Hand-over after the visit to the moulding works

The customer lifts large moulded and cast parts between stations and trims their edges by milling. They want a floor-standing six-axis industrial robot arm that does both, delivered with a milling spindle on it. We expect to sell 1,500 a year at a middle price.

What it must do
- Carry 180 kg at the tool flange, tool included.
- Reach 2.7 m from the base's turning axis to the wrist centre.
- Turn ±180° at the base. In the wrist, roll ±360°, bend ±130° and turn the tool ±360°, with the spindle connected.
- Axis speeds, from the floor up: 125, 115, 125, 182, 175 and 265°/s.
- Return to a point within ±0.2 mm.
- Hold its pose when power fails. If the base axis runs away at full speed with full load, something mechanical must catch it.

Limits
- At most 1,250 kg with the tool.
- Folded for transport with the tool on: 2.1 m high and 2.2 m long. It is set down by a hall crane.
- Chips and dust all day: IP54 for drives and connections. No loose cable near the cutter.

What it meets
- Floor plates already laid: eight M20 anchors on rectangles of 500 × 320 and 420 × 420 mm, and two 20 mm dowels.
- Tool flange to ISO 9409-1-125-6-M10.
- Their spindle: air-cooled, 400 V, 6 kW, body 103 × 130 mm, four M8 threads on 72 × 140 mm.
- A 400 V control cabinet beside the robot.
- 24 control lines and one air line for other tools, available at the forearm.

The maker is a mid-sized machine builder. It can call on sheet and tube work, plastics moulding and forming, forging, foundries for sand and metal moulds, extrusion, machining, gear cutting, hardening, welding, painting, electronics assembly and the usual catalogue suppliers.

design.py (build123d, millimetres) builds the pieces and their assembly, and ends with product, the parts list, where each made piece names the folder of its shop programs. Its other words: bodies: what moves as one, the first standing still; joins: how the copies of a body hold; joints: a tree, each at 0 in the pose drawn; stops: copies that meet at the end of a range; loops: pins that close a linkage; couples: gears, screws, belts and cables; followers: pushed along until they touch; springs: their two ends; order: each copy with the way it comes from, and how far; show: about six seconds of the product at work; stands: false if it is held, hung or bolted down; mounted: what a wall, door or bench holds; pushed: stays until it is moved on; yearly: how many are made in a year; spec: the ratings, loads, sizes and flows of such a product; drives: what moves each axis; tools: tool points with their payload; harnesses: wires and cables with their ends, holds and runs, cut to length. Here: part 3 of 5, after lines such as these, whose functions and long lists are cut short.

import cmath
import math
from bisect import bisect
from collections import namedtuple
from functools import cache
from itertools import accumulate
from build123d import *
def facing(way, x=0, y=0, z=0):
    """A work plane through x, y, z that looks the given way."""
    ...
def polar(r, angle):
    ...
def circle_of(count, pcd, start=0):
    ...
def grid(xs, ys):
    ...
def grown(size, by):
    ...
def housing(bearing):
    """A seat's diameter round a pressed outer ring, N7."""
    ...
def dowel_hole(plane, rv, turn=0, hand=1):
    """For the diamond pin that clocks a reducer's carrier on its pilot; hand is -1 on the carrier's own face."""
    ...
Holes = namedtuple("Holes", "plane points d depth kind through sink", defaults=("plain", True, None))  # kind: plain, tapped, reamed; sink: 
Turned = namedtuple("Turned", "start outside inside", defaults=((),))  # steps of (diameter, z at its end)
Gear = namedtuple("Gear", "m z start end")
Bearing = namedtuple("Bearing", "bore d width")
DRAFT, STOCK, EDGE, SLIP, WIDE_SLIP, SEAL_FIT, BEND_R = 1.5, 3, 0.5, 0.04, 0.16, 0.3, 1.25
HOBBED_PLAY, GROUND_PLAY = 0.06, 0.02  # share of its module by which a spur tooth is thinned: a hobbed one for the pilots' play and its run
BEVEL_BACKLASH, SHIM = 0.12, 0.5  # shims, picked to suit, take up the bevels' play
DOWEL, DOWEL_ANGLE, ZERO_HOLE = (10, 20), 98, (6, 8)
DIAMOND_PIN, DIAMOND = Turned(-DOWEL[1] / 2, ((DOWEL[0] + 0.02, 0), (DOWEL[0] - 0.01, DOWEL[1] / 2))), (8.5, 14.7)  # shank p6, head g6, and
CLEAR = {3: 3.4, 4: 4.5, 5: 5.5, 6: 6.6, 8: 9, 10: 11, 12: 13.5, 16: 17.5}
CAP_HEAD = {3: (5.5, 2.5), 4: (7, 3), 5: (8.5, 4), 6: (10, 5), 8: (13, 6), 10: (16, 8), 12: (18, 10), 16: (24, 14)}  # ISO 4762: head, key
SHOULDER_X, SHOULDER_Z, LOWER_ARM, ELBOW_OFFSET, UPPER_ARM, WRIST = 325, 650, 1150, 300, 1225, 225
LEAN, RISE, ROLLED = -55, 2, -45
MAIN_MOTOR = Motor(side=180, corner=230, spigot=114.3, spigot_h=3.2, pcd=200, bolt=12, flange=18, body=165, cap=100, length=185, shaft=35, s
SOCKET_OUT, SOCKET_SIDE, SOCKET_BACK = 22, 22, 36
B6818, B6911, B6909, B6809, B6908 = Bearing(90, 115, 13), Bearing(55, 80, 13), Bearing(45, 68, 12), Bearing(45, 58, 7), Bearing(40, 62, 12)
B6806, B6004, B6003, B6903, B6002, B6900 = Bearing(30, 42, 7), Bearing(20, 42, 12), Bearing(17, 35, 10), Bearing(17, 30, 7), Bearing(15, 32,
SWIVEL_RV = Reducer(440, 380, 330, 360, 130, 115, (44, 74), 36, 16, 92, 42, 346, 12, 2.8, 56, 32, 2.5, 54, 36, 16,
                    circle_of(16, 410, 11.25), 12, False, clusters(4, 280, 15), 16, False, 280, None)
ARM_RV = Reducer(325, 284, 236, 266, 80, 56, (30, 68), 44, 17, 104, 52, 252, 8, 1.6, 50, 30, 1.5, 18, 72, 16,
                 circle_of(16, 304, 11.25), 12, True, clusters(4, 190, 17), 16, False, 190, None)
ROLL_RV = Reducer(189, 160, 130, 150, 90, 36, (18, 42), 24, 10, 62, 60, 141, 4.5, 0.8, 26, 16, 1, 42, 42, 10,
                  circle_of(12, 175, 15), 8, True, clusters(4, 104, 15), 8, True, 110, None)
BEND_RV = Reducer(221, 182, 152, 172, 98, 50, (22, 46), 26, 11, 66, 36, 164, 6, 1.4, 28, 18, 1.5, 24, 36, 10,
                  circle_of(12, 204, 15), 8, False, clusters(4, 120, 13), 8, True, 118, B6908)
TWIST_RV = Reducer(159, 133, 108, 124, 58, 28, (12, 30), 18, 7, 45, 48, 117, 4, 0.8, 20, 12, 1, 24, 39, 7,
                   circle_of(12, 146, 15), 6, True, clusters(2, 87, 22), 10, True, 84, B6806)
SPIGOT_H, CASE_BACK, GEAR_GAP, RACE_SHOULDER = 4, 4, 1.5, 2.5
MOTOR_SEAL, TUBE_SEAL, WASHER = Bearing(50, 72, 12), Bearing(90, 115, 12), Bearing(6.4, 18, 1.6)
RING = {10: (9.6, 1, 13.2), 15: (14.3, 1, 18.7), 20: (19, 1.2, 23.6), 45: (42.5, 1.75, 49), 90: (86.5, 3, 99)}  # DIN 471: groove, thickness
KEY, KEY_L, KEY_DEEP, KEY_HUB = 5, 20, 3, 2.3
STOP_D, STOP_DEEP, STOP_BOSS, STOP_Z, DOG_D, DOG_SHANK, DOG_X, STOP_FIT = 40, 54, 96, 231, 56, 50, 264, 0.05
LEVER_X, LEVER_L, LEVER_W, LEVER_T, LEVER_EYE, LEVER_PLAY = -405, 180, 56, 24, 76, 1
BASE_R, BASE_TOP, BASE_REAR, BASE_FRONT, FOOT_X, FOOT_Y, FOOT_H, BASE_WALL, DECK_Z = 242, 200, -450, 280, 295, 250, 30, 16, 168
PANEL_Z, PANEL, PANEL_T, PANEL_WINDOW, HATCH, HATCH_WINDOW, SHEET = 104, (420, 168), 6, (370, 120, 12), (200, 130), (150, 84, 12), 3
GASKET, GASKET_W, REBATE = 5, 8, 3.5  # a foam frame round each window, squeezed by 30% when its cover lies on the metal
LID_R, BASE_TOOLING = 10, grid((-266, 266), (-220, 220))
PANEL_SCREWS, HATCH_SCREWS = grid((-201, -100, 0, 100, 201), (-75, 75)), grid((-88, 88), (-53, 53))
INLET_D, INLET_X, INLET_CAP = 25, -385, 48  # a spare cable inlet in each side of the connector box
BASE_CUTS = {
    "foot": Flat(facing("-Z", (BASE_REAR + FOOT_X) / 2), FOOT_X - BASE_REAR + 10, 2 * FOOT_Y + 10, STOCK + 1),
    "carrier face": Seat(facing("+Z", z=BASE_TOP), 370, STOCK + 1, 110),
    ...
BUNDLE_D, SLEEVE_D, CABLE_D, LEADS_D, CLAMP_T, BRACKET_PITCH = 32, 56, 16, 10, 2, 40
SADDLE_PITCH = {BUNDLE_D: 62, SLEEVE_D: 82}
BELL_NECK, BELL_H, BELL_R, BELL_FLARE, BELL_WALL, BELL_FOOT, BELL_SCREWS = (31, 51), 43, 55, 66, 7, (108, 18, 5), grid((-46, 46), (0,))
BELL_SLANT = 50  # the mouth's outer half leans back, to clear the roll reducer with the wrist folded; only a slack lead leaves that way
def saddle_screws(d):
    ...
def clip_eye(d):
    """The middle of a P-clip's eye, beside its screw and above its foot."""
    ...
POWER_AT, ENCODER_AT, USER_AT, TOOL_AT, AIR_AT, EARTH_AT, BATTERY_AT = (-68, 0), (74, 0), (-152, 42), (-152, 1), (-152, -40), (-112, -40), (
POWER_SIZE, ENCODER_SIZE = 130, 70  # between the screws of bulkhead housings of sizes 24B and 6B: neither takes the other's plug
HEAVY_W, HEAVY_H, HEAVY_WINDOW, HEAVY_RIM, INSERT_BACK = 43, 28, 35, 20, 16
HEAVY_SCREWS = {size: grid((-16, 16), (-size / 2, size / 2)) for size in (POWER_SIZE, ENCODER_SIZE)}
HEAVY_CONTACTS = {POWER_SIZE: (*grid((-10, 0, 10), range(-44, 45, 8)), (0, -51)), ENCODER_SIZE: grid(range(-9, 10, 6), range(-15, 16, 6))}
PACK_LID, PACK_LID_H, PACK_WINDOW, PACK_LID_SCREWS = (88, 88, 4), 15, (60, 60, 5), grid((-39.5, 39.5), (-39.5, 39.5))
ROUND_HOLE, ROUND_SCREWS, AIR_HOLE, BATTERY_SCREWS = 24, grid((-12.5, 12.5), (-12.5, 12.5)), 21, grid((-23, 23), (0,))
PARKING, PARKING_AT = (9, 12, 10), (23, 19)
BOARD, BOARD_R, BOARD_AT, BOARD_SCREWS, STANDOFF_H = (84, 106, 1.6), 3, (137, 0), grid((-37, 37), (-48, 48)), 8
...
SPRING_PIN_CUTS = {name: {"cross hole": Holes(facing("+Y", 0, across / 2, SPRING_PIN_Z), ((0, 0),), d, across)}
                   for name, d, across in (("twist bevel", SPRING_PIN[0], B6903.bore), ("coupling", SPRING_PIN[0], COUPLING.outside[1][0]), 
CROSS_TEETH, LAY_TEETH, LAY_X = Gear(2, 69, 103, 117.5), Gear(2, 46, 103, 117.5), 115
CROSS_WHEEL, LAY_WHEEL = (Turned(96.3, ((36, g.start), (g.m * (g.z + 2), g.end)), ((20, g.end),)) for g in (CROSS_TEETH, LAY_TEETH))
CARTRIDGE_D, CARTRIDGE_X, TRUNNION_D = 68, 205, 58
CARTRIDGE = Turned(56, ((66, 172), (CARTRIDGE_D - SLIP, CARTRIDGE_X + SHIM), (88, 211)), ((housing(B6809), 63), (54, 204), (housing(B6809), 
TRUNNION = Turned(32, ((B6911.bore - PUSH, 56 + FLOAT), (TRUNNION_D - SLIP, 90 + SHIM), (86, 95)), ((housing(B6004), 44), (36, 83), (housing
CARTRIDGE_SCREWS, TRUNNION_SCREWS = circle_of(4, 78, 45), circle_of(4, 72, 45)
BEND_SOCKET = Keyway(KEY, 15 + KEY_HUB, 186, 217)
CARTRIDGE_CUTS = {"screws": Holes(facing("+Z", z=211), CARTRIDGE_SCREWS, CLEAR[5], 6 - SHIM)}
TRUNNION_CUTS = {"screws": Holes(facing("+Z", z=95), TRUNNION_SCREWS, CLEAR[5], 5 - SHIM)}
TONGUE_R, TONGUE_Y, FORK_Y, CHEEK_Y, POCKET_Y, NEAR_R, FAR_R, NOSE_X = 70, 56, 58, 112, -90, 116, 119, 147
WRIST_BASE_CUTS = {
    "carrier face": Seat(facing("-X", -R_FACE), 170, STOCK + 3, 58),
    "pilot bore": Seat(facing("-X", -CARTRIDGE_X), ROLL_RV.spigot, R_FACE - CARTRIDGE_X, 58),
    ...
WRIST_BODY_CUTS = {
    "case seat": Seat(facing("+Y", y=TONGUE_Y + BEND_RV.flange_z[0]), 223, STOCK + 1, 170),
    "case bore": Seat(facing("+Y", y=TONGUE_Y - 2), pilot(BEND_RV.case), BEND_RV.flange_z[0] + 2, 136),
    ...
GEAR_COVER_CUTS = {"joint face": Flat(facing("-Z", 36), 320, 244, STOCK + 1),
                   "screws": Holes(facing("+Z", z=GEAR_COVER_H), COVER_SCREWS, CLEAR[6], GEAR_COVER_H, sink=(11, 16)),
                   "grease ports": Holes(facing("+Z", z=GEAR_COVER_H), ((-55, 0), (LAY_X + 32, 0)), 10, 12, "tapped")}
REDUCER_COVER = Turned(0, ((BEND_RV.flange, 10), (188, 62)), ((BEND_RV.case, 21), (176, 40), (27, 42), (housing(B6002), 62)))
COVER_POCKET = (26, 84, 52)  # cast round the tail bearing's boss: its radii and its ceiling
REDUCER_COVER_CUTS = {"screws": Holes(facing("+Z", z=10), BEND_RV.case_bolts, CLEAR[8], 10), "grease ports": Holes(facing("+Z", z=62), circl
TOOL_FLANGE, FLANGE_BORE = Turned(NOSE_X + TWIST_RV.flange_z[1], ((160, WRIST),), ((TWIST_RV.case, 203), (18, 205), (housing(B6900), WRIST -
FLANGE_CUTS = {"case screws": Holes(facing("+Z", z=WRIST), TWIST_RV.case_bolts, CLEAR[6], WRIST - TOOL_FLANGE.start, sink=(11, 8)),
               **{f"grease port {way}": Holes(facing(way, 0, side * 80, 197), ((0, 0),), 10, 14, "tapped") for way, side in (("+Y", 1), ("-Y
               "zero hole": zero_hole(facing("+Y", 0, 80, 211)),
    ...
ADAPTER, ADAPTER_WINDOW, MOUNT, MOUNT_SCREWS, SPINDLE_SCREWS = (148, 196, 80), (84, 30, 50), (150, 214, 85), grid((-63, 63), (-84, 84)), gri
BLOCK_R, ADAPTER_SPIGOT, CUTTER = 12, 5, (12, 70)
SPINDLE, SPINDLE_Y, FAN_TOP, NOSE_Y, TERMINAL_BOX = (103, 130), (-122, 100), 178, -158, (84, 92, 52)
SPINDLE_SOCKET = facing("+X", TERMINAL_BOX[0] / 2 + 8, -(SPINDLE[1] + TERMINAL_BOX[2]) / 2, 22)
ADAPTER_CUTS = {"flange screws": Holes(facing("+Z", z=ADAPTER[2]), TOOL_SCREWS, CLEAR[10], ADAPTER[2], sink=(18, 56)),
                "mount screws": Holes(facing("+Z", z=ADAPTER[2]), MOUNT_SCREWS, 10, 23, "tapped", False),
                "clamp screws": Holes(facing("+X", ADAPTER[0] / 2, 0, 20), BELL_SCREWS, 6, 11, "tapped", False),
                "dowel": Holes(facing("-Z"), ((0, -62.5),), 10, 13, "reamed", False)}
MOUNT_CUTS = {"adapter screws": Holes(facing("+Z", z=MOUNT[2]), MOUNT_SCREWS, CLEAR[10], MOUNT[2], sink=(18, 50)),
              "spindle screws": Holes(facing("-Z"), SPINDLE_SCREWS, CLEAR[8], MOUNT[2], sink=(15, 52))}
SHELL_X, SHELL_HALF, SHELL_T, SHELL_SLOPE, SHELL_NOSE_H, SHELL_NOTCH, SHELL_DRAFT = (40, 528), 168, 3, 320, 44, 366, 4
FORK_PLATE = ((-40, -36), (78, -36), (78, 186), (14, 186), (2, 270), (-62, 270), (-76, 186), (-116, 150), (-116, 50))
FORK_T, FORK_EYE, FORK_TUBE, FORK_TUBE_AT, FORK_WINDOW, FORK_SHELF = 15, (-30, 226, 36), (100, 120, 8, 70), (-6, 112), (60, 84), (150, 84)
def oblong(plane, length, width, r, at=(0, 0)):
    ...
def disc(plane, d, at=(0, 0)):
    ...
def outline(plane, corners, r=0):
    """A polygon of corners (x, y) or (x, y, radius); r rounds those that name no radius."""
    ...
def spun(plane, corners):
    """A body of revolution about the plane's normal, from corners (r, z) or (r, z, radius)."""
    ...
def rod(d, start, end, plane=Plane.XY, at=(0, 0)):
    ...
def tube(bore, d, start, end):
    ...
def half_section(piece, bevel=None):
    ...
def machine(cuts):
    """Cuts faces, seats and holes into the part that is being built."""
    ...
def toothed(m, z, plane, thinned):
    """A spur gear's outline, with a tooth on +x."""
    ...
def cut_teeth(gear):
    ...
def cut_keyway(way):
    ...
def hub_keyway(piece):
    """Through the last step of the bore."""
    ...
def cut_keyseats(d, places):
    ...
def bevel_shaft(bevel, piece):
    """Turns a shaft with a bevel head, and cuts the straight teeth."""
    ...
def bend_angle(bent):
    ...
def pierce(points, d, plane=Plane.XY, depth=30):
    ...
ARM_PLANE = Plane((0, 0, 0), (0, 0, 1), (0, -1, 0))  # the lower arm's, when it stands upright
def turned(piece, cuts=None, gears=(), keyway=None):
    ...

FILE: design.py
def make_cross_wheel():
    return turned(CROSS_WHEEL, gears=(CROSS_TEETH,), keyway=hub_keyway(CROSS_WHEEL))


def make_lay_wheel():
    return turned(LAY_WHEEL, gears=(LAY_TEETH,), keyway=hub_keyway(LAY_WHEEL))


def make_coupling():
    return turned(COUPLING, SPRING_PIN_CUTS["coupling"], keyway=hub_keyway(COUPLING))


def make_cartridge():
    return turned(CARTRIDGE, CARTRIDGE_CUTS)


def make_trunnion():
    return turned(TRUNNION, TRUNNION_CUTS)


def cover_pocket():
    inner, outer, ceiling = COVER_POCKET
    return spun(Plane.XY, [(inner, ceiling - 20), (outer, ceiling - 20), (outer - 1, ceiling, 4), (inner + 1, ceiling, 4)])


def make_reducer_cover():
    with BuildPart() as part:
        revolve(half_section(REDUCER_COVER), Axis.Z)
        add(cover_pocket(), mode=Mode.SUBTRACT)
        machine(REDUCER_COVER_CUTS)
    return part.part


def make_tool_flange():
    return turned(TOOL_FLANGE, FLANGE_CUTS)


def make_roll_shaft():
    with BuildPart() as part:
        revolve(half_section(ROLL_SHAFT), Axis.Z)
        cut_teeth(ROLL_SUN)
        cut_keyseats(B6909.bore, SHAFT_KEYS["roll"])
    return part.part


def make_bend_shaft():
    with BuildPart() as part:
        revolve(half_section(BEND_SHAFT), Axis.Z)
        cut_keyseats(B6903.d, SHAFT_KEYS["bend"])
    return part.part


def make_twist_shaft():
    with BuildPart() as part:
        revolve(half_section(TWIST_SHAFT), Axis.Z)
        cut_keyseats(B6903.bore, SHAFT_KEYS["twist"])
    return part.part


def make_bend_bevel():
    with BuildPart() as part:
        bevel_shaft(BEND_PINION_TEETH, BEND_PINION)
        cut_keyway(BEND_SOCKET)
        machine(SPRING_PIN_CUTS["bend bevel"])
    return part.part


def make_twist_bevel():
    with BuildPart() as part:
        bevel_shaft(MITRE, TWIST_PINION)
        machine(SPRING_PIN_CUTS["twist bevel"])
    return part.part


def make_bend_input():
    with BuildPart() as part:
        bevel_shaft(BEND_WHEEL_TEETH, BEND_INPUT)
        cut_teeth(BEND_SUN)
    return part.part


def make_cross_shaft():
    with BuildPart() as part:
        bevel_shaft(MITRE, CROSS_SHAFT)
        cut_keyseats(B6004.bore, (CROSS_KEY,))
    return part.part


def make_twist_input():
    with BuildPart() as part:
        bevel_shaft(MITRE, TWIST_INPUT)
        cut_teeth(TWIST_SUN)
    return part.part


# Sheet pieces, the fork bracket, the tool's blocks and the board

def make_connector_panel():
    with BuildPart() as part:
        with BuildSketch():
            RectangleRounded(*PANEL, LID_R)
            for at, size in ((POWER_AT, POWER_SIZE), (ENCODER_AT, ENCODER_SIZE)):
                with Locations(at):
                    RectangleRounded(HEAVY_WINDOW, size - HEAVY_RIM, 2, mode=Mode.SUBTRACT)
            with Locations(BATTERY_AT):
                RectangleRounded(*PACK_WINDOW, mode=Mode.SUBTRACT)
        extrude(amount=PANEL_T)
        pierce(PANEL_SCREWS, CLEAR[6])
        pierce(grid(BASE_BRACKET_SCREWS, (BASE_BRACKET_Z + BASE_BRACKET_HOLE - PANEL_Z,)), CLEAR[6])
        pierce((USER_AT, TOOL_AT), ROUND_HOLE)
        pierce((AIR_AT,), AIR_HOLE)
        machine(PANEL_THREADS)
    return part.part


def make_pack_lid():
    with BuildPart() as part:
        extrude(oblong(Plane.XY, *PACK_LID), PACK_LID_H)
        machine(PACK_LID_CUTS)
    return part.part


def gasket(window):
    with BuildPart() as part:
        with BuildSketch():
            RectangleRounded(*grown(window, GASKET_W))
            RectangleRounded(*window, mode=Mode.SUBTRACT)
        extrude(amount=GASKET)
    return part.part


def make_panel_gasket():
    return gasket(PANEL_WINDOW)


def make_lid_gasket():
    return gasket(PACK_WINDOW)


def make_hatch_gasket():
    return gasket(HATCH_WINDOW)


def make_hatch():
    with BuildPart() as part:
        extrude(oblong(Plane.XY, *HATCH, LID_R), SHEET)
        pierce(HATCH_SCREWS, CLEAR[6])
    return part.part


def make_core_cover():
    with BuildPart() as part:
        extrude(disc(Plane.XY, CORE_COVER_D), SHEET)
        pierce(CORE_SCREWS, CLEAR[6])
    return part.part


def flat_ring(size, holes, d):
    with BuildPart() as part:
        with BuildSketch():
            Circle(size.d / 2)
            Circle(size.bore / 2, mode=Mode.SUBTRACT)
        extrude(amount=size.width)
        pierce(holes, d)
    return part.part


def make_pressure_ring():
    return flat_ring(PRESSURE_RING, ARM_RV.bolts, CLEAR[16])


def make_cartridge_shim():
    return flat_ring(Bearing(CARTRIDGE_D + 1, CARTRIDGE.outside[-1][0], SHIM), CARTRIDGE_SCREWS, CLEAR[5])


def make_trunnion_shim():
    return flat_ring(Bearing(TRUNNION_D + 1, TRUNNION.outside[-1][0], SHIM), TRUNNION_SCREWS, CLEAR[5])

def make_stop_lever():
    with BuildPart() as part:
        with BuildSketch() as sketch:
            Rectangle(LEVER_L + 1, LEVER_W, align=(Align.MIN, Align.CENTER))
            Circle(LEVER_L, mode=Mode.INTERSECT)
            fillet(sketch.vertices().filter_by(lambda corner: corner.X > 1 and abs(corner.Y) > 1), 8)
            Circle(LEVER_EYE / 2)
            fillet(sketch.vertices().filter_by_position(Axis.X, 0, LEVER_EYE / 2), 20)
            Circle((STOP_D + LEVER_PLAY) / 2, mode=Mode.SUBTRACT)
        extrude(amount=LEVER_T)
    return part.part


def make_stop_bar():
    with BuildPart() as part:
        Box(*STOP_BAR, align=(Align.CENTER, Align.CENTER, Align.MIN))
        machine(STOP_BAR_CUTS)
    return part.part


def make_retractor_post():
    with BuildPart() as part:
        Box(*POST, align=(Align.CENTER, Align.CENTER, Align.MIN))
        machine(POST_CUTS)
    return part.part


def make_retractor_carriage():
    with BuildPart() as part:
        Box(*CARRIAGE, align=(Align.CENTER, Align.CENTER, Align.MIN))
        machine(CARRIAGE_CUTS)
    return part.part


def make_retractor_spring():
    return tube(COIL.d - 2 * COIL.wire, COIL.d, 0, COIL.fitted)


def make_sheave_keeper():
    with BuildPart() as part:
        bend_angle(KEEPER)
        pierce([(KEEPER_REACH, 0)], CLEAR[6])
    return part.part


def make_harness_bracket():
    with BuildPart() as part:
        bend_angle(HARNESS_BRACKET)
        pierce(grid((HARNESS_BRACKET.leg - BRACKET_FOOT,), (-BRACKET_PITCH / 2, BRACKET_PITCH / 2)), CLEAR[8])
        machine(HARNESS_THREADS)
    return part.part


def make_base_bracket():
    with BuildPart() as part:
        bend_angle(BASE_BRACKET)
        machine(BASE_BRACKET_THREADS)
    return part.part


def make_elbow_bracket():
    with BuildPart() as part:
        bend_angle(ELBOW_BRACKET)
        pierce(grid(ELBOW_FOOT[:1], (ELBOW_FOOT[1] - BRACKET_PITCH / 2, ELBOW_FOOT[1] + BRACKET_PITCH / 2)), CLEAR[8])
        pierce([(ELBOW_ROW, ELBOW_USER)], ROUND_HOLE)
        pierce([(ELBOW_ROW, ELBOW_AIR)], AIR_HOLE)
        machine(ELBOW_THREADS)
    return part.part


def make_fork_plate():
    with BuildPart() as part:
        extrude(outline(Plane.XY, FORK_PLATE, 22), FORK_T)
        extrude(oblong(Plane.XY, *FORK_WINDOW, 10, FORK_TUBE_AT), FORK_T, mode=Mode.SUBTRACT)
        pierce([FORK_EYE[:2]], FORK_EYE[2])
        pierce(FORK_BOLTS, CLEAR[16])
    return part.part


def make_fork_tube():
    width, height, wall, length = FORK_TUBE
    with BuildPart() as part:
        with BuildSketch():
            RectangleRounded(width, height, 2 * wall)
            RectangleRounded(width - 2 * wall, height - 2 * wall, wall, mode=Mode.SUBTRACT)
        extrude(amount=length)
    return part.part


def make_fork_shelf():
    length, depth = FORK_SHELF
    with BuildPart() as part:
        extrude(outline(Plane.XY, [(-length / 2, 0), (-length / 2, -depth, 22), (length / 2, -depth, 22), (length / 2, 0)]), FORK_T)
    return part.part


def make_tool_adapter():
    high, wide, z = ADAPTER_WINDOW
    with BuildPart() as part:
        extrude(oblong(Plane.XY, *ADAPTER[:2], BLOCK_R), ADAPTER[2])
        extrude(disc(Plane.XY, FLANGE_BORE - SLIP), -ADAPTER_SPIGOT)
        extrude(oblong(facing("+X", z=z), high, wide, BLOCK_R), ADAPTER[0], both=True, mode=Mode.SUBTRACT)
        machine(ADAPTER_CUTS)
    return part.part


def make_spindle_mount():
    with BuildPart() as part:
        extrude(oblong(Plane.XY, *MOUNT[:2], BLOCK_R), MOUNT[2])
        machine(MOUNT_CUTS)
    return part.part


def make_encoder_board():
    with BuildPart() as part:
        extrude(oblong(Plane.XY, *BOARD[:2], BOARD_R), BOARD[2])
        pierce(BOARD_SCREWS, 3.2)
    return part.part


# Bought servomotors

def motor_inside(motor):
    """Stator outside and bore, where the stator ends, and where the rear wall begins."""
    return 0.86 * motor.side, 0.5 * motor.side, motor.body - 52, motor.body - 14


def make_motor_frame(motor):
    half, (bore, _, _, wall) = motor.side / 2, motor_inside(motor)
    with BuildPart() as part:
        with BuildSketch():
            Rectangle(motor.side, motor.side)
            Circle(motor.corner / 2, mode=Mode.INTERSECT)
        extrude(amount=motor.body)
        with BuildSketch(Plane.XY.offset(motor.flange)), PolarLocations(motor.pcd / 2 + 20 - motor.bolt, 4, 45):
            Rectangle(40, motor.side)
        extrude(amount=motor.body, mode=Mode.SUBTRACT)
        with BuildSketch(Plane.XY.offset(motor.flange + 8)), PolarLocations(half, 4), GridLocations(0, motor.side / 12, 1, 4):
            Rectangle(6, 6)
        extrude(amount=motor.body - motor.flange - 72, mode=Mode.SUBTRACT)
        extrude(disc(Plane.XY, motor.spigot - SLIP), -motor.spigot_h)
        box = facing("+X", half - 8, 0, motor.body - SOCKET_BACK)
        extrude(oblong(box, 80, 46, 8), 20)
        for y, d in ((-SOCKET_SIDE, 26), (SOCKET_SIDE, 15)):
            extrude(disc(box, d, (y, 0)), 8 + SOCKET_OUT)
        add(rod(bore, motor.flange, wall), mode=Mode.SUBTRACT)
        add(rod(2 * motor.shaft, motor.flange - 10, wall + 10), mode=Mode.SUBTRACT)
        add(rod(motor.shaft + 1, -10, motor.body + 1), mode=Mode.SUBTRACT)
        pierce(circle_of(4, motor.pcd, 45), CLEAR[motor.bolt])
    return part.part


def make_motor_stator(motor):
    outside, bore, end, _ = motor_inside(motor)
    with BuildPart() as part:
        add(tube(bore, outside, motor.flange + 14, end - 12))
        add(tube(bore + 8, outside - 16, motor.flange + 3, end - 1))
    return part.part


def make_motor_rotor(motor):
    _, bore, end, wall = motor_inside(motor)
    with BuildPart() as part:
        shaft = motor.shaft - 0.02
        steps = ((shaft, motor.flange + 14), (bore - 1.6, end - 12), (shaft, end + 9), (0.58 * motor.side, end + 13), (shaft, motor.body - 2), (10, motor.body + 8), (50, motor.body + 10))
        revolve(half_section(Turned(-motor.shaft_l, steps)), Axis.Z)
        with BuildSketch(facing("+X", motor.shaft / 2 - 4, 0, -25)):
            SlotOverall(30, motor.key - SLIP, rotation=90)
        extrude(amount=motor.key_to - motor.shaft / 2 + 3.7)
        add(rod(8, -motor.shaft_l, 19 - motor.shaft_l), mode=Mode.SUBTRACT)
    return part.part


def make_motor_brake(motor):
    _, _, end, wall = motor_inside(motor)
    with BuildPart() as part:
        add(tube(motor.shaft + 6, 0.72 * motor.side, end + 3, wall))
        add(rod(0.6 * motor.side, end + 8.8, end + 13.2), mode=Mode.SUBTRACT)
    return part.part


def make_motor_bearing(motor):
    return tube(motor.shaft + SLIP, 2 * motor.shaft, 0, 10)


def make_motor_encoder(motor):
    r = motor.cap / 2
    with BuildPart() as part:
        add(spun(Plane.XY, [(0, motor.body), (r, motor.body), (r - 2, motor.length, 5), (0, motor.length)]))
        add(rod(motor.cap - 12, motor.body, motor.body + 11), mode=Mode.SUBTRACT)
    return part.part


# Bought cycloidal reducers

def crank_radius(rv):
    return rv.m * (rv.sun + rv.crank) / 2


def crank_gear(rv):
    return Gear(rv.m, rv.crank, rv.length + GEAR_GAP, rv.length + GEAR_GAP + rv.face)


def main_bearing_width(rv):
    return min(round(0.5 * rv.plate), rv.length - rv.plate - 2 * rv.disc)


def carrier_posts(rv, plane, play=0):
    """The three curved posts that carry the bolts through the discs."""
    x, y = rv.bolts[0]
    first = math.degrees(math.atan2(y, x))
    with BuildSketch(plane) as sketch:
        for k in range(3):
            arc = Edge.make_circle(math.hypot(x, y), start_angle=first + 120 * k, end_angle=120 * (k + 1) - first)
            SlotArc(arc, 1.5 * rv.bolt_m + 2 * play)
    return sketch.sketch


def make_reducer_case(rv):
    (low, high), top = rv.flange_z, rv.plate + 2 * rv.disc
    with BuildPart() as part:
        outside = ((rv.case - SLIP, low), (rv.flange, high), (rv.case - SLIP, rv.length))
        revolve(half_section(Turned(CASE_BACK, outside, ((rv.race, rv.plate), (rv.pin_circle, top), (rv.race, rv.length)))), Axis.Z)
        with BuildSketch(Plane.XY.offset(rv.plate + 1)), PolarLocations(rv.pin_circle / 2, rv.pins):
            Circle(rv.pin / 2)
        extrude(amount=2 * rv.disc - 2)
        machine({"bolts": Holes(Plane.XY.offset(high), rv.case_bolts, rv.case_m if rv.case_tapped else CLEAR[rv.case_m], high - low)})
    return part.part


def make_reducer_carrier(rv):
    with BuildPart() as part:
        revolve(half_section(Turned(-SPIGOT_H, ((rv.spigot - SLIP, 0), (rv.carrier, rv.plate)), ((rv.bore, rv.plate),))), Axis.Z)
        extrude(carrier_posts(rv, Plane.XY.offset(rv.plate)), 2 * rv.disc, dir=(0, 0, 1))
        add(tube(rv.bore, rv.carrier, rv.plate + 2 * rv.disc, rv.length))
        seat = main_bearing_width(rv) / 2 + 0.05
        add(tube(rv.carrier - 2 * RACE_SHOULDER, rv.race, rv.plate - seat, rv.plate + 2 * rv.disc + seat), mode=Mode.SUBTRACT)
        for at in circle_of(3, 2 * crank_radius(rv)):
            add(rod(rv.journal + 0.1, 0.4 * rv.plate - 0.1, rv.length, at=at), mode=Mode.SUBTRACT)
        if rv.bearing:
            add(rod(housing(rv.bearing), -SPIGOT_H, rv.bearing.width + SHIM - SPIGOT_H), mode=Mode.SUBTRACT)
        machine({"bolts": Holes(facing("-Z"), rv.bolts, *((CLEAR[rv.bolt_m], rv.length) if rv.through else (rv.bolt_m, 26))), "dowel": dowel_hole(facing("-Z"), rv, hand=-1)})
    return part.part


def make_reducer_crank(rv):
    gear = crank_gear(rv)
    with BuildPart() as part:
        add(rod(rv.journal, 0.4 * rv.plate, gear.start))
        for k, side in enumerate((1, -1)):
            add(rod(rv.cam, rv.plate + k * rv.disc + 0.1 + 0.6 * k, rv.plate + (k + 1) * rv.disc - 0.7 + 0.6 * k, at=(0, side * rv.throw)))
        extrude(toothed(gear.m, gear.z, Plane.XY.offset(gear.start), GROUND_PLAY * gear.m), rv.face, dir=(0, 0, 1))
    return part.part


def make_reducer_disc(rv):
    points = []
    for k in range(8 * (rv.pins - 1)):
        t = 2 * math.pi * k / (8 * (rv.pins - 1))
        ring, throw = rv.pin_circle / 2 * cmath.exp(1j * t), 1j * rv.throw * cmath.exp(1j * rv.pins * t)
        normal = ring - rv.pins * throw
        spot = ring - throw - (rv.pin / 2 + 0.15) * normal / abs(normal)
        points.append((spot.real, spot.imag))
    with BuildPart() as part:
        with BuildSketch():
            add(Face(Wire([Edge.make_spline(points, periodic=True)])))
            Circle(rv.bore / 2 + rv.throw, mode=Mode.SUBTRACT)
            with PolarLocations(crank_radius(rv), 3):
                Circle(rv.cam / 2 + 0.08, mode=Mode.SUBTRACT)
            add(carrier_posts(rv, Plane.XY, rv.throw + 0.3), mode=Mode.SUBTRACT)
        extrude(amount=rv.disc - 0.4, dir=(0, 0, 1))
    return part.part


def make_reducer_bearing(rv):
    width, bore = main_bearing_width(rv), rv.carrier / 2 + 0.05
    return spun(Plane.XY, [(bore - RACE_SHOULDER, 0), (rv.race / 2, 0), (rv.race / 2, width), (bore, width), (bore, width / 2), (bore - RACE_SHOULDER, width / 2)])


def make_reducer_seal(rv):
    lip, low, high = rv.carrier / 2 - 0.2, CASE_BACK + 1, CASE_BACK + round(rv.plate / 4)
    return spun(Plane.XY, [(rv.race / 2, low), (rv.race / 2, high), (lip + 1.5, high), (lip, high - 1), (lip, high - 1.5), (lip + 1.5, low)])


# Other bought parts

def make_inner_ring(b):
    return turned(Turned(0, ((b.bore + 0.32 * (b.d - b.bore), b.width),), ((b.bore, b.width),)))


def make_outer_ring(b):
    return turned(Turned(0, ((b.d, b.width),), ((b.bore + 0.32 * (b.d - b.bore) + 0.1, b.width),)))


def make_oil_seal(b):
    lip, r = b.bore / 2 - 0.2, (b.d + SEAL_FIT) / 2
    return spun(Plane.XY, [(r, 0), (r, b.width), (r - 2, b.width), (r - 2, 2), (lip + 4, 2), (lip + 4, b.width - 2), (lip + 1.5, b.width - 2), (lip, b.width - 4), (lip, b.width - 5), (lip + 1.5, 0)])


def make_retaining_ring(shaft):
    groove, thickness, outside = RING[shaft]
    with BuildPart() as part:
        with BuildSketch():
            Circle(outside / 2)
            Circle(groove / 2, mode=Mode.SUBTRACT)
            Rectangle(outside, shaft / 6, align=(Align.MAX, Align.CENTER), mode=Mode.SUBTRACT)
        extrude(amount=thickness)
    return part.part


def make_key():
    with BuildPart() as part:
        with BuildSketch(facing("+X")):
            SlotOverall(KEY_L - 0.1, KEY - 0.02, rotation=90)
        extrude(amount=KEY)
    return part.part


@cache
def make_cap_screw(d, length):
    head, key = CAP_HEAD[d]
    with BuildPart() as part:
        revolve(outline(Plane.XZ, [(0, -length), (d / 2 - 0.4, -length), (d / 2, 0.4 - length), (d / 2, 0), (head / 2, 0), (head / 2, 0.9 * d), (head / 2 - 0.1 * d, d), (0, d)]), Axis.Z)
        with BuildSketch(Plane.XY.offset(d)):
            RegularPolygon(key / 2, 6, major_radius=False)
        extrude(amount=-0.55 * d, mode=Mode.SUBTRACT)
    return part.part


def make_eyebolt():
    (inside, outside), (collar, high) = EYEBOLT_EYE, EYEBOLT_COLLAR
    with BuildPart() as part:
        add(spun(Plane.XY, [(0, -EYEBOLT_L), (7, -EYEBOLT_L), (8, 1 - EYEBOLT_L), (8, 0), (collar / 2, 0), (collar / 2, high - 6), (collar / 2 - 6, high - 1), (0, high - 1)]))
        with Locations(facing("+Y", z=outside / 2 + 1)):
            Torus((inside + outside) / 4, (outside - inside) / 4)
    return part.part


def make_grease_plug():
    with BuildPart() as part:
        revolve(half_section(Turned(-10, ((10, 0),))), Axis.Z)
        with BuildSketch():
            RegularPolygon(2.5, 6, major_radius=False)
        extrude(amount=-4, mode=Mode.SUBTRACT)
    return part.part


def make_washer():
    return tube(WASHER.bore, WASHER.d, 0, WASHER.width)


def make_diamond_pin():
    """Its head bears on two lands only, at +y and -y."""
    across, along = (size / 2 for size in DIAMOND)
    with BuildPart() as part:
        revolve(half_section(DIAMOND_PIN), Axis.Z)
        chamfer(part.faces().sort_by(Axis.Z)[0].edges() + part.faces().sort_by(Axis.Z)[-1].edges(), EDGE)
        with BuildSketch():
            Circle(DOWEL[0])
            Polygon((across, 0), (0, along), (-across, 0), (0, -along), align=None, mode=Mode.SUBTRACT)
        extrude(amount=DOWEL[1], mode=Mode.SUBTRACT)
    return part.part


def make_spring_pin():
    d, length = SPRING_PIN
    return tube(d / 2, d, -length / 2, length / 2)


def make_shim_ring(size):
    return tube(size.bore, size.d - WIDE_SLIP, 0, size.width)


def make_end_cap(size):
    r = (size.d + SEAL_FIT) / 2
    return spun(Plane.XY, [(0, 0), (r, 0), (r, -size.width), (size.bore / 2, -size.width), (size.bore / 2, -1.5), (0, -1.5)])


def make_inlet_plug():
    r = (INLET_D + SEAL_FIT) / 2
    return spun(Plane.XY, [(0, 3), (INLET_CAP / 2, 3, 2), (INLET_CAP / 2, 0), (r, 0), (r, -12), (r - 3, -12), (r - 3, 0), (0, 0)])


def make_buffer():
    r = BUFFER_D / 2
    return spun(Plane.XY, [(0, -BUFFER_STUD), (5, -BUFFER_STUD), (5, 0), (r, 0), (r, BUFFER_H, 5), (0, BUFFER_H)])


def make_standoff():
    with BuildPart() as part:
        with BuildSketch():
            RegularPolygon(2.75, 6, major_radius=False)
        extrude(amount=STANDOFF_H)
        add(rod(3, -PANEL_T, 0))
        add(rod(3, STANDOFF_H - 7, STANDOFF_H), mode=Mode.SUBTRACT)
    return part.part


def balancer_eye(d):
    half = EYE_W / 2
    return spun(facing("+Y"), [(0, -half), (d / 2, -half, 10), (d / 2, half, 10), (0, half)])


def make_balancer_cylinder():
    d, length = BARREL
    with BuildPart() as part:
        add(balancer_eye(EYES[0]))
        with Locations(facing("-Y", y=-EYE_W / 2)), Locations(*EYE_SCREWS):
            add(make_cap_screw(6, 12))
        add(spun(Plane.XY, [(0, 40), (36, 40), (38, 72), (d / 2, 96, 10), (d / 2, length, 3), (0, length)]))
        add(rod(PISTON[0] + 0.2, 130, length), mode=Mode.SUBTRACT)
        add(rod(80, 120, length - 70), mode=Mode.SUBTRACT)
        pierce([(0, 0)], PIN_D, facing("+Y"), EYE_W)
    return part.part


def make_balancer_rod():
    d, top, end = SHROUD
    with BuildPart() as part:
        add(balancer_eye(EYES[1]))
        add(spun(Plane.XY, [(0, -35), (29, -35), (29, -top), (d / 2, -top, 8), (d / 2, -end), (d / 2 - 3, -end), (d / 2 - 3, -top - 14),
                            (PISTON[0] / 2, -top - 14), (PISTON[0] / 2, -PISTON[1]), (0, -PISTON[1])]))
        pierce([(0, 0)], PIN_D, facing("+Y"), EYE_W)
    return part.part


def make_heavy_socket(size):
    with BuildPart() as part:
        extrude(oblong(Plane.XY, HEAVY_W, size + 10, 4), 4)
        extrude(oblong(Plane.XY, HEAVY_W, size - 10, 4), HEAVY_H)
        extrude(oblong(Plane.XY.offset(HEAVY_H), HEAVY_W - 8, size - 18, 2), -12, mode=Mode.SUBTRACT)
        extrude(oblong(Plane.XY, HEAVY_WINDOW - 1, size - HEAVY_RIM - 2, 2), -INSERT_BACK)
        with BuildSketch(Plane.XY.offset(HEAVY_H - 12)), Locations(*HEAVY_CONTACTS[size]):
            Circle(1)
        extrude(amount=8)
        with BuildSketch(Plane.XY.offset(HEAVY_H - 14)), Locations((11, 0)):
            RectangleRounded(32, size - 7.5, 3)
            with Locations((-3, 0)):
                Rectangle(32, size - 11, mode=Mode.SUBTRACT)
        extrude(amount=12)
        pierce(HEAVY_SCREWS[size], CLEAR[4], depth=5)
    return part.part


def make_round_socket():
    with BuildPart() as part:
        extrude(oblong(Plane.XY, 33, 33, 4), 3)
        add(rod(ROUND_HOLE - 1, -INSERT_BACK, 0))
        add(rod(26, 3, 20))
        add(rod(21, 8, 20), mode=Mode.SUBTRACT)
        pierce(ROUND_SCREWS, CLEAR[3])
    return part.part


def make_air_fitting():
    with BuildPart() as part:
        with BuildSketch():
            RegularPolygon(12, 6, major_radius=False)
        extrude(amount=16)
        add(rod(20, -20, 0))
        add(rod(G3_8[0], 4, 16), mode=Mode.SUBTRACT)
        pierce([(0, 0)], 7)
    return part.part


def make_air_nut():
    with BuildPart() as part:
        with BuildSketch():
            RegularPolygon(13, 6, major_radius=False)
            Circle(10, mode=Mode.SUBTRACT)
        extrude(amount=6)
    return part.part


def make_battery():
    with BuildPart() as part:
        extrude(oblong(facing("+Y", z=10.5), 30, 15, 7), 26, both=True)
    return part.part


def make_battery_clip():
    with BuildPart() as part:
        extrude(oblong(Plane.XY, 58, 20, 4), 3)
        extrude(oblong(Plane.XY, 33, 56, 2), 11)
        add(make_battery(), mode=Mode.SUBTRACT)
        pierce(BATTERY_SCREWS, CLEAR[4])
    return part.part


def make_parking_cap():
    with BuildPart() as part:
        extrude(oblong(Plane.XY, *PARKING[:2], 1.5), PARKING[2])
        offset(amount=-1, openings=part.faces().sort_by(Axis.Z)[-1])
    return part.part


def make_saddle_clamp(d):
    r, foot = d / 2, SADDLE_PITCH[d] / 2 + 9
    with BuildPart() as part:
        with BuildSketch(Plane.XZ):
            Rectangle(2 * foot, CLAMP_T, align=(Align.CENTER, Align.MIN))
            for size, mode in ((r + CLAMP_T, Mode.ADD), (r, Mode.SUBTRACT)):
                Rectangle(2 * size, r, align=(Align.CENTER, Align.MIN), mode=mode)
                with Locations((0, r)):
                    Circle(size, mode=mode)
            Rectangle(2 * foot, r, align=(Align.CENTER, Align.MAX), mode=Mode.SUBTRACT)
        extrude(amount=15, both=True)
        pierce(saddle_screws(d), CLEAR[6])
    return part.part


def make_grommet():
    r = (TUBE_WAY + SEAL_FIT) / 2
    return spun(Plane.XY, [(r - 3, -14), (r, -14), (r, 0), (r + 5, 0), (r + 5, 4, 2), (r - 3, 4, 4)])


def make_cable_clip(d):
    eye = clip_eye(d)
    with BuildPart() as part:
        with BuildSketch(Plane.XZ):
            with Locations((-7, 0)):
                Rectangle(eye[0] + 7, CLAMP_T, align=Align.MIN)
            with Locations(eye):
                Circle(eye[1] - 0.2)
                Circle(d / 2, mode=Mode.SUBTRACT)
        extrude(amount=7, both=True)
        pierce([(0, 0)], CLEAR[6])
    return part.part


def make_bell_clamp():
    bore, (throat, back) = CABLE_D / 2, BELL_NECK
    web = BELL_H - bore - BELL_WALL / 2
    with BuildPart() as part:
        with BuildSketch(Plane.XY.offset(BELL_H)):
            with BuildLine():
                flare = CenterArc((bore + BELL_R, throat), BELL_R, 180, BELL_FLARE)
                lip = flare @ 1
                Polyline(lip, lip + (1, 0), lip + (1, 5), (bore + BELL_WALL, throat), (bore + BELL_WALL, back), (bore, back), flare @ 0)
            make_face()
        revolve(axis=Axis((0, 0, BELL_H), (0, 1, 0)))
        split(bisect_by=Plane((0, lip.Y, BELL_H), z_dir=(0, *polar(1, 180 - BELL_SLANT))), keep=Keep.BOTTOM)
        extrude(outline(Plane.YZ, [(0, 0), (back, 0), (back, web), (throat, web), (0, web / 2)]), bore, both=True)
        Box(*BELL_FOOT, align=(Align.CENTER, Align.CENTER, Align.MIN))
        pierce(BELL_SCREWS, CLEAR[6])
    return part.part


def make_sheave():
    with BuildPart() as part:
        with BuildSketch(Plane.XZ):
            with Locations((SHEAVE.bore / 2, 0)):
                Rectangle((SHEAVE.d - SHEAVE.bore) / 2, SHEAVE.width, align=Align.MIN)
            with Locations((GROOVE_R + CABLE_D, SHEAVE.width / 2)):
                SlotCenterToCenter(2 * CABLE_D, CABLE_D + 2, mode=Mode.SUBTRACT)
        revolve(axis=Axis.Z)
    return part.part


def make_outlet_guide():
    inward, outward = OUTLET_FLARES
    centre = (0, OUTLET_BORE / 2 + OUTLET_R)
    with BuildPart() as part:
        with BuildSketch(Plane.XY.offset(OUTLET_H)):
            with BuildLine():
                bore, skin = (CenterArc(centre, r, 270 - inward, inward + outward, mode=Mode.PRIVATE) for r in (OUTLET_R, OUTLET_R - OUTLET_WALL))
                add([bore, skin])
                Line(bore @ 0, skin @ 0)
                Line(bore @ 1, skin @ 1)
            make_face()
        revolve(axis=Axis((0, 0, OUTLET_H), (1, 0, 0)))
        Box(OUTLET_FOOT[0], CABLE_D, OUTLET_H - OUTLET_BORE / 2 - 1.5, align=(Align.CENTER, Align.CENTER, Align.MIN))
        Box(*OUTLET_FOOT, align=(Align.CENTER, Align.CENTER, Align.MIN))
        pierce(OUTLET_SCREWS, CLEAR[6], depth=OUTLET_FOOT[2])
    return part.part


def make_spindle_body():
    low, high = SPINDLE_Y
    with BuildPart() as part:
        extrude(oblong(Plane.XY.offset(low), *SPINDLE, 10), high - low)
        with BuildSketch(Plane.XY.offset(low + 16)), GridLocations(SPINDLE[0], 22, 2, 4):
            Rectangle(4, 5)
        extrude(amount=high - low - 32, mode=Mode.SUBTRACT)
        add(spun(Plane.XY, [(0, low), (48, low), (48, low - 12, 2), (34, low - 16), (32, NOSE_Y, 2), (0, NOSE_Y)]))
        add(rod(40.2, NOSE_Y, high - 20), mode=Mode.SUBTRACT)
        machine({"threads": Holes(facing("+Y", y=SPINDLE[1] / 2), SPINDLE_SCREWS, 8, 16)})
    return part.part


def make_spindle_fan():
    with BuildPart() as part:
        extrude(oblong(Plane.XY.offset(SPINDLE_Y[1]), SPINDLE[0] - 3, SPINDLE[1] - 10, 16), FAN_TOP - SPINDLE_Y[1])
        fillet(part.faces().sort_by(Axis.Z)[-1].edges(), 10)
        with BuildSketch(Plane.XY.offset(FAN_TOP)), GridLocations(0, 12, 1, 7):
            SlotOverall(64, 6)
        extrude(amount=-6, mode=Mode.SUBTRACT)
    return part.part


def make_spindle_terminals():
    width, height, depth = TERMINAL_BOX
    with BuildPart() as part:
        extrude(oblong(facing("-Y", 0, -SPINDLE[1] / 2, height / 2), width, height, 10), depth)
        fillet(part.faces().sort_by(Axis.Y)[0].edges(), 6)
        add(rod(24, -10, 0, SPINDLE_SOCKET))
    return part.part


def make_spindle_shaft():
    with BuildPart() as part:
        revolve(half_section(Turned(NOSE_Y - 28, ((40, NOSE_Y - 24), (50, NOSE_Y - 6), (40, SPINDLE_Y[1] - 20.2)))), Axis.Z)
        add(rod(CUTTER[0], NOSE_Y - 28, NOSE_Y + 17), mode=Mode.SUBTRACT)
    return part.part


def make_cutter():
    d, length = CUTTER
    with BuildPart() as part:
        add(rod(d, 0, length))
        with BuildSketch(), PolarLocations(d / 2, 3):
            Circle(d / 4)
        extrude(amount=22, mode=Mode.SUBTRACT)
    return part.part


# Where everything stands

def on(frame, plane):
    return frame * plane.location


def spot(frame, *xyz):
    return [round(v, 3) for v in (frame * Pos(*xyz)).position]


def way(frame, *xyz):
    return [round(v, 6) for v in (frame * Pos(*(xyz or (0, 0, 1)))).position - frame.position]


def up(frame, z):
    return frame * Pos(0, 0, z)


def contact(a, b):
    """Where two gears touch, as an angle on each, and whether they turn the same way about their own axes."""
    za, zb = Vector(way(a)), Vector(way(b))
    point = (a.position + b.position) / 2 + (za + zb if abs(za.dot(zb)) < 0.5 else Vector())
    angles = [math.degrees(math.atan2(p.Y, p.X)) for p in ((f.inverse() * Pos(point)).position for f in (a, b))]
    return *angles, math.copysign(1, za.cross(point - a.position).dot(zb.cross(point - b.position)))


def meshed(gear, teeth, mate, mate_teeth):
    """The gear turned about its axis until its teeth stand in the mate's gaps."""
    own, other, sense = contact(gear, mate)
    return gear * Rot(0, 0, own + sense * (180 - other * mate_teeth) / teeth)


def indexed(gear, teeth, mate, mate_teeth):
    """The gear in mesh, with each of its teeth in turn."""
    first = meshed(gear, teeth, mate, mate_teeth)
    return [first * Rot(0, 0, 360 * k / teeth) for k in range(teeth)]


FLOOR, FLIP, HALF_TURN = Location(), Rot(180, 0, 0), Rot(0, 0, 180)
SHOULDER = Pos(SHOULDER_X, 0, SHOULDER_Z) * Rot(0, LEAN, 0)
LOWER = on(SHOULDER, ARM_PLANE)
ELBOW = up(SHOULDER, LOWER_ARM) * Rot(0, -LEAN - RISE, 0)
SHAFTS = on(ELBOW, facing("+X", z=ELBOW_OFFSET))
UPPER = up(SHAFTS, CASE_X[1])
SHELLS = [on(ELBOW, facing(side, CASE_X[1], 0, ELBOW_OFFSET)) for side in ("-Y", "+Y")]
CENTRE = ELBOW * Pos(UPPER_ARM, 0, ELBOW_OFFSET) * Rot(ROLLED, 0, 0)
FLANGE = up(SHAFTS, UPPER_ARM)
TOOL = up(FLANGE, WRIST)
MOUNT_AT = up(TOOL, ADAPTER[2])
SPINDLE_AT = on(MOUNT_AT, facing("+Y", z=MOUNT[2] + SPINDLE[1] / 2))

Drive = namedtuple("Drive", "rv at carrier_on case_on sense")  # sense: how the case turns against the carrier as the axis runs forward
DRIVES = {"swivel": Drive(SWIVEL_RV, Pos(0, 0, BASE_TOP) * HALF_TURN, "base", "head", 1),
          "shoulder": Drive(ARM_RV, on(FLOOR, HEAD_CUTS["carrier face"].plane), "head", "lower arm", -1),
          "elbow": Drive(ARM_RV, on(ELBOW, CASING_CUTS["carrier face"].plane), "upper arm", "lower arm", -1),
          "roll": Drive(ROLL_RV, on(CENTRE, facing("-X", -R_FACE)), "wrist base", "upper arm", 1),
          "bend": Drive(BEND_RV, on(CENTRE, facing("+Y", y=TONGUE_Y)), "wrist base", "wrist body", 1),
          "twist": Drive(TWIST_RV, on(CENTRE, facing("+X", NOSE_X)) * HALF_TURN, "wrist body", "flange", 1)}
POSE = {"swivel": 0, "shoulder": LEAN, "elbow": LEAN + RISE, "roll": ROLLED, "bend": 0, "twist": -ROLLED}
CASES = {axis: d.at * Rot(0, 0, d.sense * POSE[axis]) for axis, d in DRIVES.items()}
CRANK_TURN = {axis: d.sense * POSE[axis] * d.rv.pins for axis, d in DRIVES.items()}
CRANKS = {axis: [d.at * Pos(*at) * Rot(0, 0, CRANK_TURN[axis]) for at in circle_of(3, 2 * crank_radius(d.rv))] for axis, d in DRIVES.items()}
DISCS = {axis: [d.at * Pos(*polar(d.rv.throw, 90 + CRANK_TURN[axis]), d.rv.plate + 0.2),
                d.at * Pos(*polar(d.rv.throw, 270 + CRANK_TURN[axis]), d.rv.plate + 2 * d.rv.disc - 0.2) * FLIP] for axis, d in DRIVES.items()}
RACES = {axis: [up(d.at, d.rv.plate) * FLIP, up(d.at, d.rv.plate + 2 * d.rv.disc)] for axis, d in DRIVES.items()}


def sun(axis, frame):
    return meshed(frame, DRIVES[axis].rv.sun, CRANKS[axis][0], DRIVES[axis].rv.crank)


MAIN_AXES, WRIST_AXES = ("swivel", "shoulder", "elbow"), ("roll", "bend", "twist")
SEATS = [on(FLOOR, HEAD_CUTS["motor seat"].plane), on(ELBOW, CASING_CUTS["motor seat"].plane)]
MOTORS = {"swivel": Pos(MOTOR_X, 0, MOTOR_Z) * HALF_TURN,
          "shoulder": up(SEATS[0], MOTOR_Y - SEAT_Y) * HALF_TURN,
          "elbow": up(SEATS[1], MOTOR_Y - SEAT_Y) * Rot(0, 0, -90),
          **{axis: on(ELBOW, CASING_CUTS[f"{axis} screws"].plane) * Rot(0, 0, 180 * (axis == "twist")) for axis in WRIST_AXES}}
CENTRE_GEAR_AT = sun("swivel", FLOOR)
BEND_INPUT_AT = sun("bend", on(CENTRE, facing("+Y")))
BEND_BEVEL_AT = meshed(on(CENTRE, facing("-X")), BEND_PINION_TEETH.z, BEND_INPUT_AT, BEND_WHEEL_TEETH.z)
TWIST_INPUT_AT = sun("twist", on(CENTRE, facing("+X", LAY_X)))
LAY_AT = meshed(on(CENTRE, facing("-Y", LAY_X)), MITRE.z, TWIST_INPUT_AT, MITRE.z)
CROSS_AT, TWIST_BEVEL_AT = max(((cross, bevel) for cross in indexed(on(CENTRE, facing("-Y")), CROSS_TEETH.z, LAY_AT, LAY_TEETH.z)
                                for bevel in indexed(on(CENTRE, facing("-X")), MITRE.z, cross, MITRE.z)),
                               key=lambda pair: pair[1].x_axis.direction.dot(BEND_BEVEL_AT.x_axis.direction))  # with the spring pin's holes in line

SHAFT_AT = {"roll": sun("roll", SHAFTS), "bend": up(BEND_BEVEL_AT, UPPER_ARM) * FLIP, "twist": up(TWIST_BEVEL_AT, UPPER_ARM) * FLIP}
PINION_AT = {"swivel": meshed(MOTORS["swivel"] * FLIP, SWIVEL_TEETH.z, CENTRE_GEAR_AT, CENTRE_TEETH.z),
             **{axis: sun(axis, MOTORS[axis] * FLIP) for axis in ("shoulder", "elbow")},
             **{axis: meshed(MOTORS[axis] * FLIP, PINION_TEETH[axis].z, SHAFT_AT[axis], WHEEL_TEETH[axis].z) for axis in WRIST_AXES}}
CARTRIDGE_AT, TRUNNIONS = on(CENTRE, facing("-X")), [on(CENTRE, facing("-Y", x)) for x in (0, LAY_X)]
KEYS = [frame * Pos(d / 2 - KEY_DEEP, 0, z) for frame, d, places in (
    (SHAFT_AT["roll"], B6909.bore, SHAFT_KEYS["roll"]), (SHAFT_AT["bend"], B6903.d, SHAFT_KEYS["bend"]), (SHAFT_AT["twist"], B6903.bore, SHAFT_KEYS["twist"]),
    (CROSS_AT, B6004.bore, (CROSS_KEY,)), (LAY_AT, B6004.bore, (CROSS_KEY,))) for z in places]
COVER_AT, REDUCER_COVER_AT = on(CENTRE, facing("-Y", y=-CHEEK_Y)), up(DRIVES["bend"].at, BEND_RV.flange_z[1])
SPRING_PIN_AT = on(TWIST_BEVEL_AT, facing("+Y", z=SPRING_PIN_Z))
Fitted = namedtuple("Fitted", "at shaft housing tight", defaults=(True,))  # a shaft that enters its bearing last is pushed in, not pressed
BEARINGS = {
    "6818": [Fitted(up(FLOOR, z), "Cable tube-1", "Centre gear-1", False) for z in (CENTRE_GEAR.start, CENTRE_GEAR.inside[1][1])],  # the load stands still on their inner rings: g6
    "6909": [Fitted(up(UPPER, z), "Roll shaft-1", "Upper arm-1", z < ROOT_T) for z in (ARM_BORE.inside[0][1] - B6909.width, ARM_BORE.inside[1][1])],
    "6911": [Fitted(on(CENTRE, WRIST_BASE_CUTS["bearing seat"].plane), "Trunnion-1", "Wrist base-1", False)],
    "6809": [*(Fitted(up(CARTRIDGE_AT, z), "Bend bevel-1", "Cartridge-1") for z in (CARTRIDGE.start, CARTRIDGE.inside[1][1])),
             Fitted(up(SHAFTS, WHEELS["roll"].start), "Bend wheel-1", "Roll wheel-1")],
    "6908": [Fitted(up(DRIVES["bend"].at, -SPIGOT_H), "Bend input-1", "Bend reducer carrier-1")],
    "6002": [Fitted(up(REDUCER_COVER_AT, REDUCER_COVER.inside[2][1]), "Bend input-1", "Reducer cover-1", False)],
    "6004": [Fitted(up(frame, z), f"Cross shaft-{k}", f"Trunnion-{k}") for k, frame in enumerate(TRUNNIONS, 1) for z in (TRUNNION.start, TRUNNION.inside[1][1])],
    "6806": [Fitted(up(DRIVES["twist"].at, -SPIGOT_H), "Twist input-1", "Twist reducer carrier-1")],
    "6900": [Fitted(up(FLANGE, TOOL_FLANGE.inside[1][1]), "Twist input-1", "Tool flange-1", False)],
    "6003": [Fitted(on(ELBOW, CASING_CUTS["bearing seat"].plane), "Twist shaft-1", "Elbow casing-1", False), Fitted(up(SHAFTS, WHEELS["bend"].start), "Twist shaft-1", "Bend wheel-1", False)],
    "6903": [Fitted(up(CARTRIDGE_AT, z), "Twist bevel-1", "Bend bevel-1", z == BEND_PINION.start) for z in (BEND_PINION.start, BEND_PINION.inside[1][1])]}

PINS = [on(FLOOR, HEAD_CUTS["pin face"].plane), on(LOWER, ARM_CUTS["pin face"].plane)]
LOW_EYE, HIGH_EYE = (up(pin, PIN_Y - EYE_Y).position for pin in PINS)
STROKE = (HIGH_EYE - LOW_EYE).normalized()
CYLINDER_AT, ROD_AT = (Plane(eye, Vector(0, 1, 0).cross(STROKE), STROKE).location for eye in (LOW_EYE, HIGH_EYE))


def seated(frame, holes, lift=0):
    """A place on each hole of a pattern, lift above its mouth or its counterbore's floor."""
    return [on(frame, holes.plane) * Pos(*at, lift - (holes.sink[1] if holes.sink else 0)) for at in holes.points]


def pattern(frame, points, z):
    return [frame * Pos(*at, z) for at in points]


LEVER_AT, DOG_AT = on(FLOOR, BASE_CUTS["stop face"].plane), on(FLOOR, HEAD_CUTS["dog face"].plane)
BUFFERS = [on(LOWER, buffer_seat(dog)) for dog in SHOULDER_DOGS + ELBOW_DOGS]
# Each diamond pin is relieved toward its pilot, so that the distance between the two may stray
DIAMOND_PINS = {axis: seated(frame, hole)[0] * Rot(0, 0, DOWEL_ANGLE) for axis, (frame, hole) in zip(DRIVES, (
    (FLOOR, BASE_CUTS["carrier dowel"]), (FLOOR, HEAD_CUTS["carrier dowel"]), (ELBOW, CASING_CUTS["carrier dowel"]),
    (CENTRE, WRIST_BASE_CUTS["carrier dowel"]), (CENTRE, WRIST_BASE_CUTS["reducer dowel"]), (CENTRE, WRIST_BODY_CUTS["nose dowel"])))}
DIAMOND_PINS["tool"] = seated(TOOL, ADAPTER_CUTS["dowel"], -2.5)[0] * Rot(0, 0, 90)
PLUGS = [(piece, at) for piece, frame, cuts in (
    ("Turning head-1", FLOOR, HEAD_CUTS), ("Lower arm-1", LOWER, ARM_CUTS), ("Elbow casing-1", ELBOW, CASING_CUTS), ("Upper arm-1", UPPER, UPPER_CUTS),
    ("Wrist base-1", CENTRE, WRIST_BASE_CUTS), ("Wrist body-1", CENTRE, WRIST_BODY_CUTS), ("Gear cover-1", COVER_AT, GEAR_COVER_CUTS), ("Reducer cover-1", REDUCER_COVER_AT, REDUCER_COVER_CUTS),
    ("Tool flange-1", FLANGE, FLANGE_CUTS)) for name, cut in cuts.items() if name.startswith(("grease port", "plugged")) for at in seated(frame, cut)]
PANEL_AT, HATCH_AT = (on(FLOOR, BASE_CUTS[name].plane) for name in ("panel screws", "hatch screws"))
BOARD_PLACE = PANEL_AT * Pos(*BOARD_AT, -STANDOFF_H) * FLIP
BASE_BRACKET_AT = Pos(BASE_REAR, 0, BASE_BRACKET_Z)
BRACKET_REACH = HARNESS_BRACKET.leg - BRACKET_FOOT
BRACKETS = [on(FLOOR, HEAD_CUTS["post screws"].plane) * Pos(0, BRACKET_REACH) * Rot(0, 0, -90),
            *(on(LOWER, Plane((x, y + HARNESS_BRACKET.t, ARM_PARTING + BRACKET_REACH), (0, 0, -1), (0, -1, 0))) for x, y in CLAMP_PADS)]
ELBOW_BRACKET_AT = on(ELBOW, CASING_CUTS["bracket screws"].plane) * Rot(0, 0, -90) * Pos(*ELBOW_FOOT).inverse()
BASE_CLAMP = on(BASE_BRACKET_AT, BASE_BRACKET_THREADS["clamp"].plane)
CLAMPS = [on(BRACKETS[0], HARNESS_THREADS["clamp"].plane), on(FLOOR, HEAD_CUTS["clamp screws"].plane),
          *(on(bracket, HARNESS_THREADS["clamp"].plane) * Rot(0, 0, side * CLAMP_SKEW) for bracket, side in zip(BRACKETS[1:], (-1, 1))),
          on(ELBOW_BRACKET_AT, ELBOW_THREADS["clamp"].plane)]
REAR_POST, FRONT_POST, OUTLET_AT = (on(UPPER, plane) for plane, _, _ in RETRACTOR_PADS.values())
POSTS = [REAR_POST, FRONT_POST * HALF_TURN]
RODS = seated(REAR_POST, POST_CUTS["rod seats"], 0.5 - ROD_DEEP)
CARRIAGE_AT = REAR_POST * Pos((POST[0] + CARRIAGE[0]) / 2, 0, CARRIAGE_LIFT)
COILS, BUSH_AT = seated(CARRIAGE_AT, CARRIAGE_CUTS["rod bores"]), on(CARRIAGE_AT, CARRIAGE_CUTS["sheave screw"].plane)
SHEAVE_AT, KEEPER_AT = (up(BUSH_AT, z) for _, z in SHEAVE_BUSH.outside)
ANCHOR = FRONT_POST * Pos(*POST_SCREWS[1], POST[2]) * Rot(0, 0, 90 - ANCHOR_AIM)
WASHERS = [*pattern(SHELLS[0], SHELL_SCREWS, SHELL_Y + SHELL_T), *pattern(SHELLS[1], SHELL_SCREWS[1::2], SHELL_Y + SHELL_T)]
CLIPS = [at * Rot(0, 0, 90) for at in pattern(SHELLS[1], SHELL_SCREWS[::2], SHELL_Y + SHELL_T)]
LEAD_CLIP = on(FLOOR, HEAD_CUTS["clip screw"].plane) * Rot(0, 0, 225)
TOOL_CLAMP = on(TOOL, ADAPTER_CUTS["clamp screws"].plane)
USER_SOCKETS = [PANEL_AT * Pos(*USER_AT, PANEL_T), ELBOW_BRACKET_AT * Pos(ELBOW_ROW, ELBOW_USER, ELBOW_BRACKET.t)]
AIR_FITTINGS = [(PANEL_AT * Pos(*AIR_AT), PANEL_T), (ELBOW_BRACKET_AT * Pos(ELBOW_ROW, ELBOW_AIR), ELBOW_BRACKET.t)]
ENCODER_SOCKET, TOOL_SOCKET = pattern(PANEL_AT, (ENCODER_AT, TOOL_AT), PANEL_T)
POWER_SOCKET = PANEL_AT * Pos(*POWER_AT, PANEL_T) * HALF_TURN  # both levers swing away from the battery's lid
PACK_LID_AT = PANEL_AT * Pos(*BATTERY_AT, PANEL_T)
BATTERY_PLACE = on(PACK_LID_AT, PACK_LID_CUTS["rebate"].plane)
FORKS = [on(FLOOR, HEAD_CUTS[name].plane) for name in ("fork bolts", "rear pad bolts")]
FORK_PLATES = [FORKS[0], up(FORKS[1], FORK_T) * FLIP * HALF_TURN]  # the far plate is turned over, so that both eyes lie to the rear
FORK_TUBES = [fork * Pos(hand * FORK_TUBE_AT[0], FORK_TUBE_AT[1], FORK_T) for fork, hand in zip(FORKS, (1, -1))]
EYEBOLT_AT = on(FLOOR, HEAD_CUTS["eyebolt thread"].plane)

Screws = namedtuple("Screws", "d length body places")
SCREWS = {
    "cable tube": Screws(6, 16, "head", seated(FLOOR, TUBE_CUTS["screws"])),
    "swivel case": Screws(12, 50, "head", seated(FLOOR, HEAD_CUTS["case bolts"], SWIVEL_RV.flange_z[1] - SWIVEL_RV.flange_z[0])),
    "swivel carrier": Screws(16, 50, "base", seated(FLOOR, BASE_CUTS["carrier bolts"])),
    "shoulder carrier": Screws(16, 45, "head", seated(FLOOR, HEAD_CUTS["carrier bolts"])),
    "elbow carrier": Screws(16, 45, "upper arm", seated(ELBOW, CASING_CUTS["carrier bolts"], PRESSURE_RING.width)),
    **{f"{axis} case": Screws(12, 120, "lower arm", seated(LOWER, ARM_CUTS[f"{axis} bolts"])) for axis in ("shoulder", "elbow")},
    **{f"{axis} seat": Screws(8, 35, DRIVES[axis].carrier_on, seated(seat, SEAT_CUTS["seat screws"])) for axis, seat in zip(("shoulder", "elbow"), SEATS)},
    **{f"{axis} motor": Screws(12, 35, "upper arm" if axis == "elbow" else "head", pattern(MOTORS[axis], circle_of(4, MAIN_MOTOR.pcd, 45), MAIN_MOTOR.flange)) for axis in MAIN_AXES},
